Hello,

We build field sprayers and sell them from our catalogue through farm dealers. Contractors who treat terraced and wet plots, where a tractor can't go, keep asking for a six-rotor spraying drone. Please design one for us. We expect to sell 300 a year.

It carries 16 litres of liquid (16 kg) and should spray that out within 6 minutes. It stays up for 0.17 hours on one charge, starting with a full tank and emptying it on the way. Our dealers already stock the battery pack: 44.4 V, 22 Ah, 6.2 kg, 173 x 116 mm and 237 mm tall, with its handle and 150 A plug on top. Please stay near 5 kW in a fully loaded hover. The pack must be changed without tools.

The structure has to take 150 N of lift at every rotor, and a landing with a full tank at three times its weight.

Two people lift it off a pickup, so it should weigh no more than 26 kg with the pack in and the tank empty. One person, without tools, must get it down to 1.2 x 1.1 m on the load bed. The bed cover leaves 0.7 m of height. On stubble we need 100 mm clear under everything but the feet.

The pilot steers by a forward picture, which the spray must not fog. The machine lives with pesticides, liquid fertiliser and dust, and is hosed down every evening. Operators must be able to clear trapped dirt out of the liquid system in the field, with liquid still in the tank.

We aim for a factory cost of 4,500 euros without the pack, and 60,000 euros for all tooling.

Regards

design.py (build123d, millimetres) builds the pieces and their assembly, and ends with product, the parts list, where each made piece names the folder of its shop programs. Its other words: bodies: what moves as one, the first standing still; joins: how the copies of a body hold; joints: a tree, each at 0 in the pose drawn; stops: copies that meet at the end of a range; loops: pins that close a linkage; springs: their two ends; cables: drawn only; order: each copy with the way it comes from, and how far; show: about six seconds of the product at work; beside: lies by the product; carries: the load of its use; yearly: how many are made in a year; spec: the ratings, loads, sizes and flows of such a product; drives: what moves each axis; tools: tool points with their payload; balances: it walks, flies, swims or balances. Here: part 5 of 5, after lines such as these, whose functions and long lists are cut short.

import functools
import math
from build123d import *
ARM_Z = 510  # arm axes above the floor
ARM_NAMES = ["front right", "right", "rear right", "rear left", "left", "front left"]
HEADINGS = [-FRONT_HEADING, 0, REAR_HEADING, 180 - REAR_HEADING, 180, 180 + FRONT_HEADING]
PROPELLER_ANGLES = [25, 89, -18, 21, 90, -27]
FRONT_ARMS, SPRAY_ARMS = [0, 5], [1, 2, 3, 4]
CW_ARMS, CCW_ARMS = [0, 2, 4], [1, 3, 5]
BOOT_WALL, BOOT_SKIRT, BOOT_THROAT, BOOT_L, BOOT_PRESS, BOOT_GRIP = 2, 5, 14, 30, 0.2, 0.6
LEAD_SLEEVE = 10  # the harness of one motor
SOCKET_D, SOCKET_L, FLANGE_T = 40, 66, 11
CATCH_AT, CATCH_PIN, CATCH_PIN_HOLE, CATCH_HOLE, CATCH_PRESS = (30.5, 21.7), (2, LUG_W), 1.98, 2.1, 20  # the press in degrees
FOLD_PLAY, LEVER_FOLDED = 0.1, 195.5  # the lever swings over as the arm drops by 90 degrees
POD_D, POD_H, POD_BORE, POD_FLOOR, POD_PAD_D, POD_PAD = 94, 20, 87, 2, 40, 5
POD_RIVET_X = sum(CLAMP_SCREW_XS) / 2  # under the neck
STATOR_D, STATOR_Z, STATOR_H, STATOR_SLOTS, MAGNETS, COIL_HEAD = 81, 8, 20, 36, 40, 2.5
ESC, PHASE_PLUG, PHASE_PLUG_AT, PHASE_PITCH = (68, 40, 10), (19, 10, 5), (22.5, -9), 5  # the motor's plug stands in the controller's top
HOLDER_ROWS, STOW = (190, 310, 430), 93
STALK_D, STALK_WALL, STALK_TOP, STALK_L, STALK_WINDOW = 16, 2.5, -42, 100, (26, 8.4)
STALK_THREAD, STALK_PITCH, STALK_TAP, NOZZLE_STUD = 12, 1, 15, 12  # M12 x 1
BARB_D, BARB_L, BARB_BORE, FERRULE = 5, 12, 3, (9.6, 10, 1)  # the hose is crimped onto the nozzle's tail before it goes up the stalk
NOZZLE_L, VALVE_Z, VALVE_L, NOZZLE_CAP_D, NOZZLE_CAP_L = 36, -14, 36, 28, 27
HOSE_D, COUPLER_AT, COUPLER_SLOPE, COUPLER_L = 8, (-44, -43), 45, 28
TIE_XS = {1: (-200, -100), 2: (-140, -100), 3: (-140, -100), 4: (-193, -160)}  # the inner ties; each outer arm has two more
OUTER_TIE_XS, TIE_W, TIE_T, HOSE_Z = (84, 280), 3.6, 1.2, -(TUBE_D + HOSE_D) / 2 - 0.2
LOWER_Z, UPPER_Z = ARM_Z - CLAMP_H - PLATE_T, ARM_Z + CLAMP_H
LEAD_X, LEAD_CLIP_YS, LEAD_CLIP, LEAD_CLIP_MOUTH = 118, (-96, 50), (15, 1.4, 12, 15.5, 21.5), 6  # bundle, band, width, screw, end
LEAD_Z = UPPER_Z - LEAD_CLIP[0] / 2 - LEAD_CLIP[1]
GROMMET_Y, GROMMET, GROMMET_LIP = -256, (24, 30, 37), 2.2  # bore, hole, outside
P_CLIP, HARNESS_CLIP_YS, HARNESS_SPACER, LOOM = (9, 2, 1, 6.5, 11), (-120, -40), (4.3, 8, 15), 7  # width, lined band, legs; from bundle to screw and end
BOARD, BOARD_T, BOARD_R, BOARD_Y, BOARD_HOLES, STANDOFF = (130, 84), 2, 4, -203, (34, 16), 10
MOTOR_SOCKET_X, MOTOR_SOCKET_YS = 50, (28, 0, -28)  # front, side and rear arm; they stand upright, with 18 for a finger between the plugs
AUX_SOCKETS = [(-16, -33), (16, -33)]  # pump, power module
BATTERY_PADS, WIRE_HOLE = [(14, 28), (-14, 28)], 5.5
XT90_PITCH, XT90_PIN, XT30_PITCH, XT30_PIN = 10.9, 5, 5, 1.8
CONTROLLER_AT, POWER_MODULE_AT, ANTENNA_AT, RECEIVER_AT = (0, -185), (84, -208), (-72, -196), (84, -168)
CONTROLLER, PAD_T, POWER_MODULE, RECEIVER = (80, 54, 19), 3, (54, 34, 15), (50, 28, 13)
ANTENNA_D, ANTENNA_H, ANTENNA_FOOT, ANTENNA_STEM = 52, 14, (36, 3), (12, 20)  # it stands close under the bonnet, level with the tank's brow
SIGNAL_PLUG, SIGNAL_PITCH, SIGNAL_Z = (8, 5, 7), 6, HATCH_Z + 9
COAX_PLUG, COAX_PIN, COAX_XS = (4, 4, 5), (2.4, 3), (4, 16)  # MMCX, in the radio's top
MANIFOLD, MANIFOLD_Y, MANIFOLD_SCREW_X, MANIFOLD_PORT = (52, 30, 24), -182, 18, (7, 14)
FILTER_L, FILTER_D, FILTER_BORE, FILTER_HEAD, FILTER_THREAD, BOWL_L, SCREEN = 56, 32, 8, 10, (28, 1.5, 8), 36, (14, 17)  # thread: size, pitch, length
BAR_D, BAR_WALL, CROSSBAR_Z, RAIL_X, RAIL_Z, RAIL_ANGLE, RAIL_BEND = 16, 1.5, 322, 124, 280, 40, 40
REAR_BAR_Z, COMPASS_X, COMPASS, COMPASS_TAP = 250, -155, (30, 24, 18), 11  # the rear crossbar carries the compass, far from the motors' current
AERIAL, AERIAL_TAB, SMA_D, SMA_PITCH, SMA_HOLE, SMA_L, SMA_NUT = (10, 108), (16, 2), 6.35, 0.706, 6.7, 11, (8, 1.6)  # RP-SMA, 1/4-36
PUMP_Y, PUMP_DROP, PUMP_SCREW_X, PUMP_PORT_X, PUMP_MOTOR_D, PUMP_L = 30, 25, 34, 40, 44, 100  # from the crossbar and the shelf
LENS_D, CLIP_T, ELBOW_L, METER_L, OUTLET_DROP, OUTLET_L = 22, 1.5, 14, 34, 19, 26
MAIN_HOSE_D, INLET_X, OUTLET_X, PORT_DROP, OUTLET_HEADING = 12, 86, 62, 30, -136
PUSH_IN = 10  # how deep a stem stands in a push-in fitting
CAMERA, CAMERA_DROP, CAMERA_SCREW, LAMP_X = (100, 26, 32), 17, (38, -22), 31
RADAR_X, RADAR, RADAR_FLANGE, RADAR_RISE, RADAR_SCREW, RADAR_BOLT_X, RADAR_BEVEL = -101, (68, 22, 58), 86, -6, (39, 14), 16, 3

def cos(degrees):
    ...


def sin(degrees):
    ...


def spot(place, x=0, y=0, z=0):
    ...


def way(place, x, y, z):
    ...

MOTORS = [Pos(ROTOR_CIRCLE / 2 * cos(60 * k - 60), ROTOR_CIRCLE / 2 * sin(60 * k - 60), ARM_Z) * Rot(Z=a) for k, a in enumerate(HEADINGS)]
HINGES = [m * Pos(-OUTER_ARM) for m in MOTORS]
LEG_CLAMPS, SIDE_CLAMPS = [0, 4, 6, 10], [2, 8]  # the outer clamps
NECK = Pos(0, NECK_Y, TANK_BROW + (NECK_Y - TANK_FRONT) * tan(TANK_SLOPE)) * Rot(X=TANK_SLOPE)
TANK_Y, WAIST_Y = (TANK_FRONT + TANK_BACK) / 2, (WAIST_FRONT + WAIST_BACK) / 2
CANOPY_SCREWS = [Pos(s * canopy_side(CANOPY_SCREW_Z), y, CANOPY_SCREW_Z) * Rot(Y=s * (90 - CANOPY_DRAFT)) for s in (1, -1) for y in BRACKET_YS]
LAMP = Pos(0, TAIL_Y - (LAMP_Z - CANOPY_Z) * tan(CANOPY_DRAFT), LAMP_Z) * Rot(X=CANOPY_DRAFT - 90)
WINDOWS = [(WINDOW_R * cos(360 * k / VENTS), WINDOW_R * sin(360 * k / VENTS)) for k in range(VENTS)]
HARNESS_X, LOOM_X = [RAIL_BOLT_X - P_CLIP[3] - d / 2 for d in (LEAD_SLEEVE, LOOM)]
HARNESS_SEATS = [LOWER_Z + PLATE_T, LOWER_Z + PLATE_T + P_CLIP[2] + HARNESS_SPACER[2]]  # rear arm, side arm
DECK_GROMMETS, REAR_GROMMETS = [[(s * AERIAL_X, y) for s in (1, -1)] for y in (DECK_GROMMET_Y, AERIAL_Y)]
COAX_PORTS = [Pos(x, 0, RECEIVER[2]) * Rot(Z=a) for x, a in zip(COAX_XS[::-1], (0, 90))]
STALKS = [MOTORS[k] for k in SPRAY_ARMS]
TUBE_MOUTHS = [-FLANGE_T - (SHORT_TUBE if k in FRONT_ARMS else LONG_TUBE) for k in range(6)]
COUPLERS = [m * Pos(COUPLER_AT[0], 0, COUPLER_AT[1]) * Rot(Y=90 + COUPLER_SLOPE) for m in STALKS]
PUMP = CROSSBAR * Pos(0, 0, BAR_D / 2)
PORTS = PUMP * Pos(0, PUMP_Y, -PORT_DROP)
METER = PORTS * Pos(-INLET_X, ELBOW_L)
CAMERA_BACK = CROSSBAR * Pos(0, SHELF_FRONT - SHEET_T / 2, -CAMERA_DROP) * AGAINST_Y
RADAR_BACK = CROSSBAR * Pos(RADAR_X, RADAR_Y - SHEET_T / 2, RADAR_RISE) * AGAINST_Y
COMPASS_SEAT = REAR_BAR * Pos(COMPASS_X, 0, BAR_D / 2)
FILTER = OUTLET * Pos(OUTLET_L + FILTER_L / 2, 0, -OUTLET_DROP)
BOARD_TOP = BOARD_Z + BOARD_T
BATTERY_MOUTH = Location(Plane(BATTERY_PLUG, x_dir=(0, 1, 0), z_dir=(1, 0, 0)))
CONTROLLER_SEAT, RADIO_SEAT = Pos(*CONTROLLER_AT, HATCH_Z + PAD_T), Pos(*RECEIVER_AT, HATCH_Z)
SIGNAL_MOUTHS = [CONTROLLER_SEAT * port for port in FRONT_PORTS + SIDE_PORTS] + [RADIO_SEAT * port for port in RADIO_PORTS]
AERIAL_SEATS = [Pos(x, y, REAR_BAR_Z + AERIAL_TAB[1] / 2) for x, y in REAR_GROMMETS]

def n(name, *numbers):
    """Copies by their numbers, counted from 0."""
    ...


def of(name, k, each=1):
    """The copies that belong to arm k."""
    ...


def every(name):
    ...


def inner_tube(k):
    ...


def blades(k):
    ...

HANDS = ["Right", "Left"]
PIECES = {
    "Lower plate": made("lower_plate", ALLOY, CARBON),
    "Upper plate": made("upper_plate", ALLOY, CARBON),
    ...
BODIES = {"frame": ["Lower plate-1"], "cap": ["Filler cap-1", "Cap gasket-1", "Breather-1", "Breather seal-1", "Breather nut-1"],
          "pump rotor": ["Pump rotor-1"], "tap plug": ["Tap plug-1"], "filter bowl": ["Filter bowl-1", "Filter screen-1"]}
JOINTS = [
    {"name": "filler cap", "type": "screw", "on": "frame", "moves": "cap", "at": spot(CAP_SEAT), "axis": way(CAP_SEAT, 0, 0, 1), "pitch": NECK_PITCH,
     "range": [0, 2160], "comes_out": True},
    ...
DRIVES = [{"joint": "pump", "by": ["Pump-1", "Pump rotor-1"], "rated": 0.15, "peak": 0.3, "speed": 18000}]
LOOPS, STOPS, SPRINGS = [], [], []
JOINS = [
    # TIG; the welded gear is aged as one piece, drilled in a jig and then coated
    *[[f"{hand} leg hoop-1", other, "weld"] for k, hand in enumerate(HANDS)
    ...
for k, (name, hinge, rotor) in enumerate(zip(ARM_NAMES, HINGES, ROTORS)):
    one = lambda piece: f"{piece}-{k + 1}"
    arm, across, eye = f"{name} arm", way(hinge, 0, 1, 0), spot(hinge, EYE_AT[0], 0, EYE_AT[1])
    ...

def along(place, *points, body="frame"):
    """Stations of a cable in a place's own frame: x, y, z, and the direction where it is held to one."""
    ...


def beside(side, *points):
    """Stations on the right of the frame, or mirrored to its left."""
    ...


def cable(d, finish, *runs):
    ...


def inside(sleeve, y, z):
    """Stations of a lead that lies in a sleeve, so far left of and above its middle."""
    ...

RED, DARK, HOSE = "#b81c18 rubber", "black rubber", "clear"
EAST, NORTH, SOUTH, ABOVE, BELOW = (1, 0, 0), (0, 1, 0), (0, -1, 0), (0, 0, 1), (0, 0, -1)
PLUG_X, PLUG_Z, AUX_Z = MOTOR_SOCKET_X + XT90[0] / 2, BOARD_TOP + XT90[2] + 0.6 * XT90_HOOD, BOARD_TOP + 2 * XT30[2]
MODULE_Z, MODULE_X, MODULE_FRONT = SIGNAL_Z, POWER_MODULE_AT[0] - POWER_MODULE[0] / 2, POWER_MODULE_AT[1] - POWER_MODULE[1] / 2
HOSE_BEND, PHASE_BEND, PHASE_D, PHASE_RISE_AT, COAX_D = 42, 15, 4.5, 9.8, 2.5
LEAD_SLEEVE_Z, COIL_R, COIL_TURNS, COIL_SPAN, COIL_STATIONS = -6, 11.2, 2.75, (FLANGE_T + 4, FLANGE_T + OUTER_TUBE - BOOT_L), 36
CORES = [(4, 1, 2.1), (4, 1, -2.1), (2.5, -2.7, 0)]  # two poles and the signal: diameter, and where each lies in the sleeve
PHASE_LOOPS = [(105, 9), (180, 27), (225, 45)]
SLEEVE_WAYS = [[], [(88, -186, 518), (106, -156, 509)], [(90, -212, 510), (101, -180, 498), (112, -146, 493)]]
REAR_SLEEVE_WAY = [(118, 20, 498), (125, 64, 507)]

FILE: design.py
# Up to the sleeve of the front, side and rear arm, for each of its three leads
ARM_WAYS = [[[(94, -169, 525), (126, -169, 516)],
             [(102, -166, 519), (119, -165, 514)],
             [(28, -249, 540), (38, -253, 530), (58, -245, 521), (86, -210, 524), (101, -182, 520), (116, -173, 513)]],
            [[(72, -200, 527)], [(69, -201, 522)], [(33, -250, 539), (41, -255, 531), (60, -243, 515), (67, -233, 514)]],
            [[(78, -227, 525)], [(73, -226, 519), (80, -222, 513)], [(36, -236, 545), (52, -256, 536), (64, -255, 529), (81, -240, 519)]]]
HOSE_WAYS = {1: [(72, -170, 467), (115, -141, 454), (135, -106, 454), (154, -52, 462), (186, -5, 475)],
             2: [(86, -186, 467), (144, -174, 459), (172, -111, 454), (180, 0, 452), (178, 120, 463), (180, 185, 480)]}
BATTERY_WAYS = [[(98, 138, 524), (108, 122, 523), (110, 108, 523)], [(106, 138, 528), (112, 124, 529), (123, 89, 530)]]
BOARD_WAYS = [[(108, -124, 524), (94, -136, 522), (40, -141, 523), (7, -155, 528), (-5, -164, 523)],
              [(117, -124, 521), (95, -143, 516), (67, -149, 521), (35, -161, 527), (24, -168, 522)]]
PACK_DATA_WAYS = [[(101, 135, 531), (111, 101, 530)],
                  [(91, -140, 528), (79, -148, 526), (36, -172, 515), (24, -235, 509), (22, -250, 520), (18, -251, 538), (16, -242, 545)]]
PUMP_WAYS = [[(-15, -241, 529), (-7, -251, 529), (-3, -255, 524)], [(-9, -241, 530), (0, -252, 529), (3, -256, 523)]]
MODULE_WAYS = [[(19, -238, 527), (45, -253, 535), (58, -249, 540)], [(22, -238, 525), (41, -250, 533), (55, -248, 541)]]
CAMERA_WAY = [(70, -174, 568), (66, -184, 571), (52, -209, 569), (19, -249, 546), (4, -261, 517)]
RADAR_WAY = [(-2, -255, 534), (-5, -261, 516)]
METER_WAY = [(-5, -251, 538), (-7, -258, 523)]
PUMP_SIGNAL_WAY = [(8, -250, 539), (7, -256, 511)]
COMPASS_WAYS = [[(-16, -244, 545), (-18, -255, 530), (-19, -255, 526), (-29, -222, 504), (-36, -171, 516), (-55, -158, 520), (-116, -127, 529)],
                [(-113, 132, 522), (-127, 195, 513)]]
LAMP_WAYS = [[(-15, -250, 537), (-19, -249, 531), (-26, -233, 522), (-35, -174, 526), (-59, -150, 522), (-105, -124, 520)],
             [(-111, 138, 512), (-108, 207, 497), (-99, 239, 491), (-61, 252, 490), (-11, 259, 490)]]
# Each aerial's lead: over the deck, from its grommet to the clips, and from them to the rear grommet
AERIAL_WAYS = [[[(117, -160, 554), (120, -156, 554)], [(130, -129, 522), (131, -122, 524)], [(117, 91, 527), (113, 129, 513), (127, 204, 504)]],
               [[(77, -152, 553), (50, -148, 552), (-90, -149, 556), (-112, -144, 555)],
                [(-122, -129, 521), (-120, -125, 522)],
                [(-112, 131, 528), (-125, 204, 507)]]]
# Where the thin leads lie in the clips under the upper plate: beside and above the middle
PACK_DATA_AT, COAX_ATS, COMPASS_AT, LAMP_AT = (-1.6, 5.2), [(1.6, 5.2), (1.5, 1.2)], (-1.7, 0.5), (0.3, -1.9)


def coil(share):
    """The sleeve's middle along the outer arm."""
    swell, angle = 1 - cos(180 * share) ** 8, 360 * COIL_TURNS * share
    return Vector(COIL_SPAN[0] + share * (COIL_SPAN[1] - COIL_SPAN[0]), swell * COIL_R * sin(angle),
                  (1 - swell) * (1 - share) * LEAD_SLEEVE_Z - swell * COIL_R * cos(angle))


def to_the_arm(row):
    """From where the sleeve begins, through its clips, up to the boot of a right arm; the front arm's begins in its boot."""
    if row == 0:
        return []
    z, bend = HARNESS_SEATS[2 - row] + P_CLIP[1] + LEAD_SLEEVE / 2, spot(HINGES[1], TUBE_MOUTHS[1] + BOOT_THROAT).X - HARNESS_X
    turn = [(HARNESS_X + bend * (1 - cos(a)), bend * (sin(a) - 1), z + (ARM_Z - z) * a / 90, (sin(a), cos(a), 0)) for a in range(0, 90, 15)]
    return [*SLEEVE_WAYS[row], *[(HARNESS_X, y + s * P_CLIP[0] / 2, z, NORTH) for y in HARNESS_CLIP_YS for s in (-1, 1)],
            *(turn if row == 1 else REAR_SLEEVE_WAY)]


def down_the_arm(k):
    """From boot to boot."""
    turns = [(*coil(share), coil(share + 0.001) - coil(share - 0.001)) for i in range(1, COIL_STATIONS) for share in [i / COIL_STATIONS]]
    return [*along(HINGES[k], *[(TUBE_MOUTHS[k] + depth, 0, 0, EAST) for depth in (BOOT_THROAT, BOOT_L)], (-FLANGE_T, 0, LEAD_SLEEVE_Z, EAST)),
            *along(HINGES[k], (*coil(0), EAST), *turns, (*coil(1), EAST), (COIL_SPAN[1] + BOOT_L - BOOT_THROAT, 0, 0, EAST), body=f"{ARM_NAMES[k]} arm")]


def from_plug(k):
    return along(SIGNAL_MOUTHS[k], (0, 0, SIGNAL_PLUG[2], ABOVE))


def to_plug(k):
    return along(SIGNAL_MOUTHS[k], (0, 0, SIGNAL_PLUG[2], BELOW))


def through_grommet(x, y, at=(0, GROMMET_Y), plate=LOWER_Z):
    return beside(1, *[(at[0] + x, at[1] + y, z, BELOW) for z in (plate + 5, plate - 3)])


def through_clips(side, x, z, heading=NORTH):
    """The two clips under the upper plate: the battery leads' on the right, the loom's on the left."""
    middle, height, half = (LEAD_X, LEAD_Z, LEAD_CLIP[2] / 2) if side > 0 else (-LOOM_X, UPPER_Z - P_CLIP[1] - LOOM / 2, P_CLIP[0] / 2)
    return beside(1, *[(middle + x, y + v, height + z, heading) for y in LEAD_CLIP_YS for v in (-half, half)][::heading[1]])


CABLES = []
for k, (name, hinge, motor) in enumerate(zip(ARM_NAMES, HINGES, MOTORS)):
    side, row, arm = (1, k, f"{name} arm") if k < 3 else (-1, 5 - k, f"{name} arm")
    sleeve = cable(LEAD_SLEEVE, DARK, beside(side, *to_the_arm(row)), down_the_arm(k))
    CABLES.append(sleeve)
    for (d, y, z), finish, bends in zip(CORES, (RED, DARK, DARK), ARM_WAYS[row]):
        start = beside(side, (PLUG_X, BOARD_Y + MOTOR_SOCKET_YS[row], PLUG_Z + math.copysign(3, z), EAST)) if z else from_plug(9 + row if side > 0 else 2 - row)
        CABLES.append(cable(d, finish, start, beside(side, *bends), inside(sleeve, side * y, z),
                            along(motor, (-ESC[0] / 2, side * y, POD_PAD - POD_H + ESC[2] / 2 + z, EAST), body=arm)))
    for i, (sweep_, lean) in enumerate(PHASE_LOOPS):
        r, z = PHASE_PLUG_AT[0] + (1 - i) * PHASE_PITCH, POD_PAD - POD_H + ESC[2] + PHASE_PLUG[2] / 2
        window, rise = motor * Pos(WINDOWS[3 + i]) * Rot(Z=270 + 60 * i - lean), math.degrees(math.acos(1 - (STATOR_Z - COIL_HEAD - z) / PHASE_BEND))
        CABLES.append(cable(PHASE_D, DARK, along(motor, (r, PHASE_PLUG_AT[1] + PHASE_PLUG[1] / 2, z, NORTH),
                                                 *[(r * cos(a), r * sin(a), z, (-sin(a), cos(a), 0)) for a in range(0, sweep_ + 1, 15)], body=arm),
                            along(window, *[(PHASE_BEND * sin(a) - PHASE_RISE_AT, 0, z + PHASE_BEND * (1 - cos(a)), (cos(a), 0, sin(a))) for a in (0, rise / 2, rise)],
                                  body=arm)))
    if k in SPRAY_ARMS:
        coupler = COUPLERS[SPRAY_ARMS.index(k)]
        CABLES.append(cable(HOSE_D, HOSE,
                            beside(side, (MANIFOLD[0] / 2 - 4, MANIFOLD_Y + MANIFOLD_PORT[0] * (3 - 2 * row), LOWER_Z - MANIFOLD_PORT[1], EAST),
                                   *HOSE_WAYS[row]),
                            along(hinge, *[(x, 0, HOSE_Z, EAST) for x in TIE_XS[k]], (-50, 0, -39, (2, 0, -1.1)), (-5, 0, -52, EAST)),
                            along(hinge, (50, 0, -39, (2, 0, 1.1)), *[(x, 0, HOSE_Z, EAST) for x in OUTER_TIE_XS], body=arm),
                            along(motor, (-94, 0, -24.5), (POD_RIVET_X + 2, 0, -25.6, EAST), body=arm),
                            along(coupler, (0, 0, -COUPLER_L / 2, ABOVE), (0, 0, -0.5, ABOVE), body=arm)))
        CABLES.append(cable(HOSE_D, HOSE, along(coupler, (0, 0, 0.5, ABOVE), (0, 0, 1.5 * COUPLER_L, ABOVE), body=arm),
                            along(motor, (0, 0, STALK_TOP - 64, BELOW), (0, 0, STALK_TOP - STALK_L + NOZZLE_STUD + FERRULE[2], BELOW), body=arm)))
for finish, s, (x, y), rear, front in zip((DARK, RED), (-1, 1), BATTERY_PADS[::-1], BATTERY_WAYS, BOARD_WAYS):
    CABLES.append(cable(7, finish, along(BATTERY_MOUTH, (5 * s, -1, 24, ABOVE)), beside(1, *rear), through_clips(1, 3.7 * s, 0, SOUTH),
                        beside(1, *front, (x, BOARD_Y + y, BOARD_TOP, BELOW))))
for finish, s, to_pump, to_module in zip((DARK, RED), (-1, 1), PUMP_WAYS, MODULE_WAYS):
    pump_end, module_end = [(x + s * XT30_PITCH / 2, BOARD_Y + y, AUX_Z, ABOVE) for x, y in AUX_SOCKETS]
    CABLES += [cable(3, finish, beside(1, pump_end, *to_pump), through_grommet(2 * s, 2), along(PUMP, (3 * s, PUMP_Y + 18, -3, BELOW))),
               cable(2, finish, beside(1, module_end, *to_module, (MODULE_X + 10 - 2 * s, MODULE_FRONT, MODULE_Z, NORTH)))]
for side, port, at, (over, to_clips, to_rear), deck, rear, seat in zip((1, -1), COAX_PORTS, COAX_ATS, AERIAL_WAYS, DECK_GROMMETS, REAR_GROMMETS, AERIAL_SEATS):
    CABLES.append(cable(COAX_D, DARK, along(RADIO_SEAT * port, (COAX_PLUG[0] / 2, 0, COAX_PLUG[2] / 2, EAST)), beside(1, *over),
                        through_grommet(0, 0, deck, UPPER_Z), beside(1, *to_clips), through_clips(side, *at), beside(1, *to_rear),
                        through_grommet(1.5, 0, rear), along(seat, (0, 0, SMA_L, BELOW))))
to_camera = [*through_grommet(0, -6), *along(CAMERA_BACK, (0, CAMERA[2] / 2, 10, SOUTH))]

CABLES += [
    # power module, radio and satellite antenna to the flight controller; power module to radio
    *[cable(3, DARK, along(SIGNAL_MOUTHS[k], (0, 0, reach - CONTROLLER[0] / 2, BELOW)), to_plug(k))
      for k, reach in ((12, MODULE_X), (13, RECEIVER_AT[0] - RECEIVER[0] / 2), (14, -ANTENNA_AT[0] - ANTENNA_STEM[0] / 2))],
    cable(3, DARK, beside(1, (MODULE_X + POWER_MODULE[0], POWER_MODULE_AT[1] + 8, MODULE_Z, EAST), (131, -185, MODULE_Z, NORTH)), to_plug(15)),
    # the pack's data, beside its power leads
    cable(3, DARK, along(BATTERY_MOUTH, (0, 5, 24, ABOVE)), beside(1, *PACK_DATA_WAYS[0]), through_clips(1, *PACK_DATA_AT, SOUTH),
          beside(1, *PACK_DATA_WAYS[1]), to_plug(8)),
    # camera to radio, sleeved where it hangs free, and radar to flight controller
    cable(3, DARK, from_plug(16), beside(1, *CAMERA_WAY), to_camera), cable(7, DARK, to_camera),
    cable(3, DARK, from_plug(6), beside(1, *RADAR_WAY), through_grommet(-7, -4), beside(1, (-45, -255, 400)),
          along(RADAR_BACK, (22, RADAR[2] / 2, 10, SOUTH))),
    # flow meter, pump speed, compass and status lamp
    cable(2.5, DARK, from_plug(5), beside(1, *METER_WAY), through_grommet(-8, 1), beside(1, (-50, -225, 390)),
          along(METER, (-4, METER_L / 2 - 2, 14, BELOW))),
    cable(2, DARK, from_plug(7), beside(1, *PUMP_SIGNAL_WAY), through_grommet(6, 2), along(PUMP, (7, PUMP_Y + 18, -3, BELOW))),
    cable(3, DARK, from_plug(3), beside(1, *COMPASS_WAYS[0]), through_clips(-1, *COMPASS_AT), beside(1, *COMPASS_WAYS[1]),
          through_grommet(-1.5, 0, REAR_GROMMETS[1]), along(COMPASS_SEAT, (0, 0, COMPASS[2] - BAR_D / 4, BELOW))),
    *[cable(1.4, finish, along(SIGNAL_MOUTHS[4], (-s, -s, SIGNAL_PLUG[2], ABOVE)), beside(1, *[(x + s, y, z - s) for x, y, z in LAMP_WAYS[0]]),
            through_clips(-1, LAMP_AT[0] + s, LAMP_AT[1] - s), beside(1, *[(x + s, y, z - s) for x, y, z in LAMP_WAYS[1]]),
            along(LAMP, (s, s, -12, ABOVE))) for finish, s in ((RED, -0.7), (DARK, 0.7))],
    # filter to flow meter, and pump to manifold
    cable(MAIN_HOSE_D, HOSE, along(FILTER, (FILTER_L / 2 - PUSH_IN, 0, 0, EAST),
                                   *[(FILTER_L / 2 + HOSE_BEND * sin(a), 0, HOSE_BEND * (1 - cos(a)), (cos(a), 0, sin(a))) for a in (0, 45, 90)]),
          along(METER, *[(0, METER_L + 3 + HOSE_BEND * sin(a), HOSE_BEND * (cos(a) - 1), (0, -cos(a), sin(a))) for a in (90, 45, 0)],
                (0, METER_L, 0, SOUTH))),
    cable(MAIN_HOSE_D, HOSE, along(PORTS, (OUTLET_X, ELBOW_L - 6, 0, NORTH),
                                   *[(OUTLET_X, ELBOW_L + 6 + HOSE_BEND * sin(a), HOSE_BEND * (1 - cos(a)), (0, cos(a), sin(a)))
                                     for a in (0, 45, 90)]),
          beside(1, (0, MANIFOLD_Y, LOWER_Z - MANIFOLD[2], ABOVE), (0, MANIFOLD_Y, LOWER_Z - MANIFOLD[2] + 6, ABOVE))),
]


def put(what, direction=None, travel=60, **more):
    step = {"put": [what] if isinstance(what, str) else what, **more}
    return {**step, "from": list(direction), "travel": travel} if direction is not None else step


def group(name, *steps):
    return {"group": name, "steps": list(steps)}


def arm_steps(k):
    one = lambda piece: f"{piece}-{k + 1}"
    out, across = way(HINGES[k], 1, 0, 0), way(HINGES[k], 0, 1, 0)
    lower, upper = [of("Bearing outer ring", i) + of("Bearing inner ring", i) for i in (2 * k, 2 * k + 1)]
    return [
        # each bearing is pressed by its inner ring onto the shaft, and slides into the base; the bell is spun on its shaft and balanced
        group(f"bell {k}", put(one("Bell")), put(one("Motor shaft"), ABOVE, 55), put(upper, BELOW, 40), put(one("Bearing spacer"), BELOW, 35),
              put(one("Magnet ring"), BELOW, 45), put(one("Balance putty"), BELOW, 15)),
        group(f"motor {k}", put(one("Motor base")), put(one("Stator"), ABOVE, 35), put(one("Wave washer"), ABOVE, 15), put(f"@bell {k}", ABOVE, 50),
              put(lower, BELOW, 15), put(one("Circlip"), BELOW, 10), put(one("Shaft cap"), BELOW, 10)),
        # the motor is plugged in while it is held 60 above the pod; as it is lowered, its leads lie down in their loop round the shaft's cap
        group(f"pod {k}", put(one("Pod")), put(one("Speed controller"), ABOVE, 25), put(one("Phase plug"), ABOVE, 15), put(f"@motor {k}", ABOVE, 60),
              put(of("Motor screw", k, 4), BELOW, 30)),
        group(f"inner arm {k}", put(one("Inner socket")), put(of("Lead guide", 2 * k), -out, 70), put(inner_tube(k), -out, 70),
              put(of("Tube boot", 2 * k), -out, 40), put(of("Pinch screw", 2 * k, 2), -across, 30),
              put(of("Socket rivet", 4 * k), -across, 15), put(of("Socket rivet", 4 * k + 1), across, 15)),
        group(f"outer arm {k}", put(one("Outer socket")), put(of("Fold bush", 2 * k), -across, 15), put(of("Fold bush", 2 * k + 1), across, 15),
              put(one("Fold buffer"), BELOW, 20), put(of("Lead guide", 2 * k + 1), out, 70), put(one("Outer tube"), out, 70),
              put(of("Pinch screw", 2 * k + 1, 2), -across, 30), put(of("Socket rivet", 4 * k + 2), -across, 15),
              put(of("Socket rivet", 4 * k + 3), across, 15), put(one("Catch spring"), ABOVE, 15), put(one("Safety catch"), ABOVE, 25),
              put(one("Catch pin"), across, 30), put(of("Tube boot", 2 * k + 1), out, 40),
              put(f"@pod {k}", out, 60), put(one("Pod clamp"), ABOVE, 50), put(of("Pod screw", k, 4), ABOVE, 20), put(one("Pod rivet"), BELOW, 15)),
        group(f"arm {k}", put(f"@inner arm {k}"), put(f"@outer arm {k}", out, 30), put(one("Fold pin"), -across),
              put(one("Fold washer"), across, 15), put(one("Fold nut"), across, 15), put(one("Trunnion"), across, 35),
              put(one("Latch lever"), path=[list(5 * out), [0, 0, 25]]), put(one("Swivel"), across, 40),
              put(of("Lever screw", 2 * k), -across, 20), put(of("Lever screw", 2 * k + 1), across, 20), put(one("Disc springs"), ABOVE, 15),
              put(one("Pull rod"), out, 85), put(one("Rod lock"), across, 20)),
        # each arm is capped as it is laid on its dowel
        put(f"@arm {k}", ABOVE, 60), put(of("Root cap", k, 2), ABOVE, 30), put(of("Clamp bolt", k, 4), ABOVE, 40),
    ]


def propeller_steps(k):
    """The blades come as a matched pair, and are only ever changed as one; the built propeller is trimmed on a mandrel."""
    one = lambda piece: f"{piece}-{k + 1}"
    return [*[group(f"blade {2 * k + i}", put(of("Blade eye", 2 * k + i)), put(blade, ABOVE, 10)) for i, blade in enumerate(blades(k))],
            group(f"propeller {k}", put(one("Hub yoke")), put(of("Blade bush", k, 2), ABOVE, 20), put(of("Blade cushion", k, 2), ABOVE, 20),
                  put(of("Blade washer", k, 4)[::2], ABOVE, 20), *[put(f"@blade {2 * k + i}", ABOVE, 30) for i in (0, 1)],
                  put(of("Blade washer", k, 4)[1::2], ABOVE, 20),
                  put(one("Hub plate"), ABOVE, 20), put(of("Blade bolt", k, 2), ABOVE, 30),
                  put(of("Trim washer", k, 2), BELOW, 10), put(of("Trim screw", k, 2), BELOW, 15)),
            put(f"@propeller {k}", ABOVE, 30), put(of("Hub screw", k, 4), ABOVE, 30)]


def stalk_steps(j):
    one = lambda piece: f"{piece}-{j + 1}"
    return [put(one("Stalk root"), BELOW, 20), put(of("Root spacer", j, 2), BELOW, 10), put(one("Root ring"), BELOW, 55),
            put(of("Stalk screw", j, 2), BELOW, 20), put(one("Stalk"), BELOW, 40),
            group(f"nozzle {j}", put([one("Nozzle body"), one("Nozzle cap")]), put(one("Hose ferrule"), ABOVE, 15)), put(f"@nozzle {j}", BELOW, 35),
            put([one("Coupler"), *of("Release collar", j, 2)], way(COUPLERS[j], 0, 1, 0), 40), put(of("Cable tie", j, 4), in_place="tied")]


ORDER = [
    *[group(f"{hand} leg", put(f"{hand} leg hoop-1"), put(f"{hand} tank rail-1", (k - 0.5, 0, -0.87), 40), put(of("Leg flange", k, 2), ABOVE, 15))
      for k, hand in enumerate(HANDS)],
    group("gear", put("@Right leg"), put(["Crossbar-1", "Rear crossbar-1"], (-1, 0, 0), 30), put("@Left leg", (-1, 0, 0), 30),
          put(n("Aerial tab", 0, 1), NORTH, 20)),
    put("@gear"), put(n("Front sleeve", 0, 1) + n("Rear sleeve", 0, 1), in_place="opened"),
    put("Compass-1", ABOVE, 15), put("Compass bolt-1", BELOW, 35),
    put(n("Aerial socket", 0, 1), ABOVE, 20), put(n("Aerial nut", 0, 1), BELOW, 15), put(n("Aerial", 0, 1), BELOW, 15),
    group("pump", put(["Pump-1", "Pump rotor-1"]), put("Inlet elbow-1", (-1, 0, 0), 20), put(["Outlet elbow-1", "Elbow collar-1"], (1, 0, 0), 20),
          put(["Flow meter-1", "Meter collar-1"], (0, 1, 0), 20)),
    group("shelf", put("Pump shelf-1"), put(["Camera-1", *n("Lamp lens", 0, 1)], (0, -1, 0), 20), put(every("Camera screw"), (0, 1, 0), 20),
          put("@pump", BELOW, 40), put(every("Pump screw"), ABOVE, 20)),
    put("@shelf", ABOVE, 70),
    group("radar", put("Radar bracket-1"), put(n("Clinch nut", 4, 5), (0, 1, 0), 10), put("Radar-1", (0, -1, 0), 20),
          put(every("Radar screw"), (0, -1, 0), 30)),
    put("@radar", (0, -1, 0), 40), put(every("Crossbar bolt"), ABOVE, 35), put(every("Crossbar nut"), BELOW, 12),
    group("board", put("Power board-1"), put(n("Motor socket", *range(6)) + n("Auxiliary socket", 0, 1), ABOVE, 15),
          put(n("Standoff", 0, 1, 2, 3), BELOW, 15), put(every("Board screw")[4:], ABOVE, 15)),
    *[group(f"bulkhead {k}", put(of("Bulkhead", k)), put(of("Bulkhead nut", k, 4), ABOVE, 8), put(of("Bulkhead nut", k + 2, 4), BELOW, 8))
      for k in (0, 1)],
    *[group(f"saddle {k}", put(of("Root clamp", 2 * k + 1)), put(of("Root pin", k), ABOVE, 25)) for k in range(6)],
    group("floor", put("Lower plate-1"), put("Grommet-1", ABOVE, 10), *[put(piece, ABOVE, 10) for piece in n("Small grommet", 0, 1)],
          put(n("Opening strip", 0, 1), in_place="opened"),
          *[put(f"@saddle {k}", ABOVE, 30) for k in range(6)], put(n("Root clamp", *SIDE_CLAMPS), ABOVE, 30), put(every("Floor screw"), BELOW, 20),
          *[put(f"@bulkhead {k}", ABOVE, 30) for k in (0, 1)], put(every("Bulkhead screw")[:8], BELOW, 15),
          put(n("Side rail", 0, 1), BELOW, 20), put(every("Side rail bolt"), ABOVE, 30), put(every("Side rail nut"), BELOW, 15),
          put(n("Canopy bracket", 0, 1, 2, 3), ABOVE, 20), *[put(n("Clinch nut", k, k + 1), way(CANOPY_SCREWS[k], 0, 0, -1), 8) for k in (0, 2)],
          put(every("Bracket screw"), ABOVE, 15), put(every("Bracket nut"), BELOW, 12), put("Manifold-1", BELOW, 20),
          put(every("Manifold screw"), ABOVE, 15),
          put(n("Battery hanger", 0, 1), BELOW, 20), put(every("Tray bolt")[:4], ABOVE, 15), put(every("Tray nut")[:4], BELOW, 15),
          put("Battery tray-1", BELOW, 25), put(every("Tray bolt")[4:], BELOW, 15), put(every("Tray nut")[4:], ABOVE, 15)),
    put("@floor", ABOVE, 250), put(n("Root clamp", *LEG_CLAMPS), ABOVE, 30), put(every("Leg bolt"), BELOW, 22),
    *[step for k in range(6) for step in arm_steps(k)],
    # the board is fitted, and the harnesses are laid in their clips and plugged in, while the frame is still open from above
    put("@board", ABOVE, 50), put(every("Board screw")[:4], BELOW, 15),
    put(n("Harness clip", 0, 1, 2, 3), ABOVE, 50), put(n("Harness spacer", 0, 1, 2, 3), ABOVE, 50), put(n("Harness clip", 4, 5, 6, 7), ABOVE, 30),
    put(every("Harness bolt"), ABOVE, 35), put(every("Harness nut"), BELOW, 15),
    put(n("Motor plug", *range(6)) + n("Auxiliary plug", 0, 1), ABOVE, 20),
    group("deck", put("Upper plate-1"), put(n("Hatch nut", 0, 1, 2, 3), BELOW, 8), put(n("Small grommet", 2, 3), ABOVE, 10),
          put("Lead strip-1", in_place="opened"), put(n("Lead clip", 0, 1) + n("Loom clip", 0, 1), BELOW, 20),
          put(every("Lead clip bolt") + every("Loom bolt"), ABOVE, 20), put(every("Lead clip nut") + every("Loom nut"), BELOW, 15)),
    put("@deck", ABOVE, 30), put(every("Deck screw") + every("Bulkhead screw")[8:], ABOVE, 20),
    put("Bay collar-1", path=[[0, 0, 5], [0, 20, 0], [0, 0, 70]]), put(every("Bay screw"), ABOVE, 20), put(every("Bay nut"), BELOW, 12),
    group("hatch", put("Hatch-1"), put("Edge strip-1", in_place="opened"),
          put(["Damping pad-1", "Power module-1", "Receiver-1", "Satellite antenna-1"], ABOVE, 20), put("Flight controller-1", ABOVE, 20)),
    put("@hatch", ABOVE, 30), put(every("Hatch screw"), ABOVE, 20),
    *[put(of("Signal plug", k), way(mouth, 0, 0, 1), 5) for k, mouth in enumerate(SIGNAL_MOUTHS)], put(n("Coax plug", 0, 1), ABOVE, 5),
    group("tank", put("Tank-1"), put("Tank insert-1", (1, 0, 0), 20), put("Tank insert-2", (-1, 0, 0), 20), put("Tank neck-1", way(NECK, 0, 0, 1), 20),
          put("Tank connector-1", BELOW, 20), put("Outlet seal-1", BELOW, 20), put(["Outlet tap-1", "Tap plug-1", "Tap nut-1"], BELOW, 20)),
    put("@tank", ABOVE, 380), put(n("Tank tab", 0, 1), BELOW, 45), put("Tank screw-1", (1, 0, 0), 20), put("Tank screw-2", (-1, 0, 0), 20),
    put(n("Rail clip", 0, 1), ABOVE, 20), *[put(bolt, path=[[0, 0, 15], [s * 150, 0, 0]]) for bolt, s in zip(every("Clip bolt"), (1, -1))],
    put(every("Clip nut"), BELOW, 15), put(["Filter head-1", "Filter bowl-1", "Filter screen-1"], way(FILTER, 1, 0, 0), 20),
    *[step for j in range(4) for step in stalk_steps(j)],
    group("canopy", put("Canopy-1"), put("Tank seal-1", BELOW, 120), put("Status lamp-1", way(LAMP, 0, 0, 1), 20),
          put("Lamp nut-1", way(LAMP, 0, 0, -1), 15)),
    put("@canopy", ABOVE, 180), *[put(n(piece, k, k + 1), way(CANOPY_SCREWS[k], 0, 0, 1), 15) for k in (0, 2)
                                  for piece in ("Canopy washer", "Canopy screw")],
    *[step for k in range(6) for step in propeller_steps(k)],
    put("Filler strainer-1", way(NECK, 0, 0, 1), 70),
    group("cap", put("Filler cap-1"), put("Cap gasket-1", way(NECK, 0, 0, -1), 30), put("Breather seal-1", way(NECK, 0, 0, 1), 10),
          put("Breather-1", way(NECK, 0, 0, 1), 15), put("Breather nut-1", way(NECK, 0, 0, -1), 30)),
    put("@cap", way(NECK, 0, 0, 1), 40),
    put("Battery-1", ABOVE, 320), put("Battery strap-1", in_place="tied"), put("Battery plug-1", path=[[14, 0, 0], [0, 0, 100]]),
    put("Plug strap-1", in_place="tied"),
    put(n("Blade holder", *range(6)), (0, 1, 0), 600),
]


def on_all(joint, value, arms=range(6)):
    return {f"{ARM_NAMES[k]} {joint}": value for k in arms}


STOWED = {f"{name} blade {i}": s * STOW * (-1 if k in CW_ARMS else 1) for k, name in enumerate(ARM_NAMES) for i, s in ((1, -1), (2, 1))}
SQUARE = {f"{name} rotor": ((a - 90 - p) * (-1 if k in CW_ARMS else 1)) % 360 + 1080
          for k, (name, a, p) in enumerate(zip(ARM_NAMES, HEADINGS, PROPELLER_ANGLES))}

product = {
    "name": "Agricultural spraying hexacopter",
    "yearly": 300,
    "pieces": PIECES,
    "bodies": BODIES,
    "joins": JOINS,
    "joints": JOINTS,
    "loops": LOOPS,
    "stops": STOPS,
    "springs": SPRINGS,
    "beside": n("Blade holder", *range(6)),
    "drives": DRIVES,
    "tools": [{"on": "Tank-1", "at": [0, WAIST_Y, 420], "payload_kg": 16}],
    "balances": True,
    "cables": CABLES,
    "order": ORDER,
    "carries": [{"on": ["Tank-1"], "newtons": 160}],
    "show": [
        {"move": {"filler cap": 1080}, "seconds": 0.5},
        {"move": {"filler cap": 0}, "seconds": 0.5},
        {"move": {**SQUARE, "pump": 2160}, "seconds": 2.5, "steady": True},
        {"move": {**STOWED, "outlet tap": 90}, "seconds": 1},
        {"move": on_all("catch", CATCH_PRESS), "seconds": 0.3},
        {"move": on_all("latch", LEVER_FOLDED), "seconds": 1.5},
    ],
    "spec": {"grams": 23200, "volts": 44.4, "watts": 5000, "run_hours": 0.17,
             "loads": [{"on": pod, "newtons": 150, "way": ABOVE} for pod in n("Pod", *range(6))],  # each rotor's peak thrust
             "flows": [{"of": "water", "bar": 0.04, "in": spot(NECK, z=-20), "out": spot(FILTER, FILTER_L / 2 - PUSH_IN - 2), "bore": 3,
                        "open": {"outlet tap": 0}, "shut": {"outlet tap": 90}},
                       {"of": "water", "bar": 3, "in": spot(METER, y=METER_L - 2), "out": spot(PORTS, OUTLET_X, 2), "bore": 6},
                       {"of": "water", "bar": 3, "in": spot(STALKS[0], z=STALK_TOP - STALK_L),
                        "out": spot(STALKS[0], z=STALK_TOP - STALK_L - NOZZLE_L - NOZZLE_CAP_L + 2), "bore": 1.2}]},
}
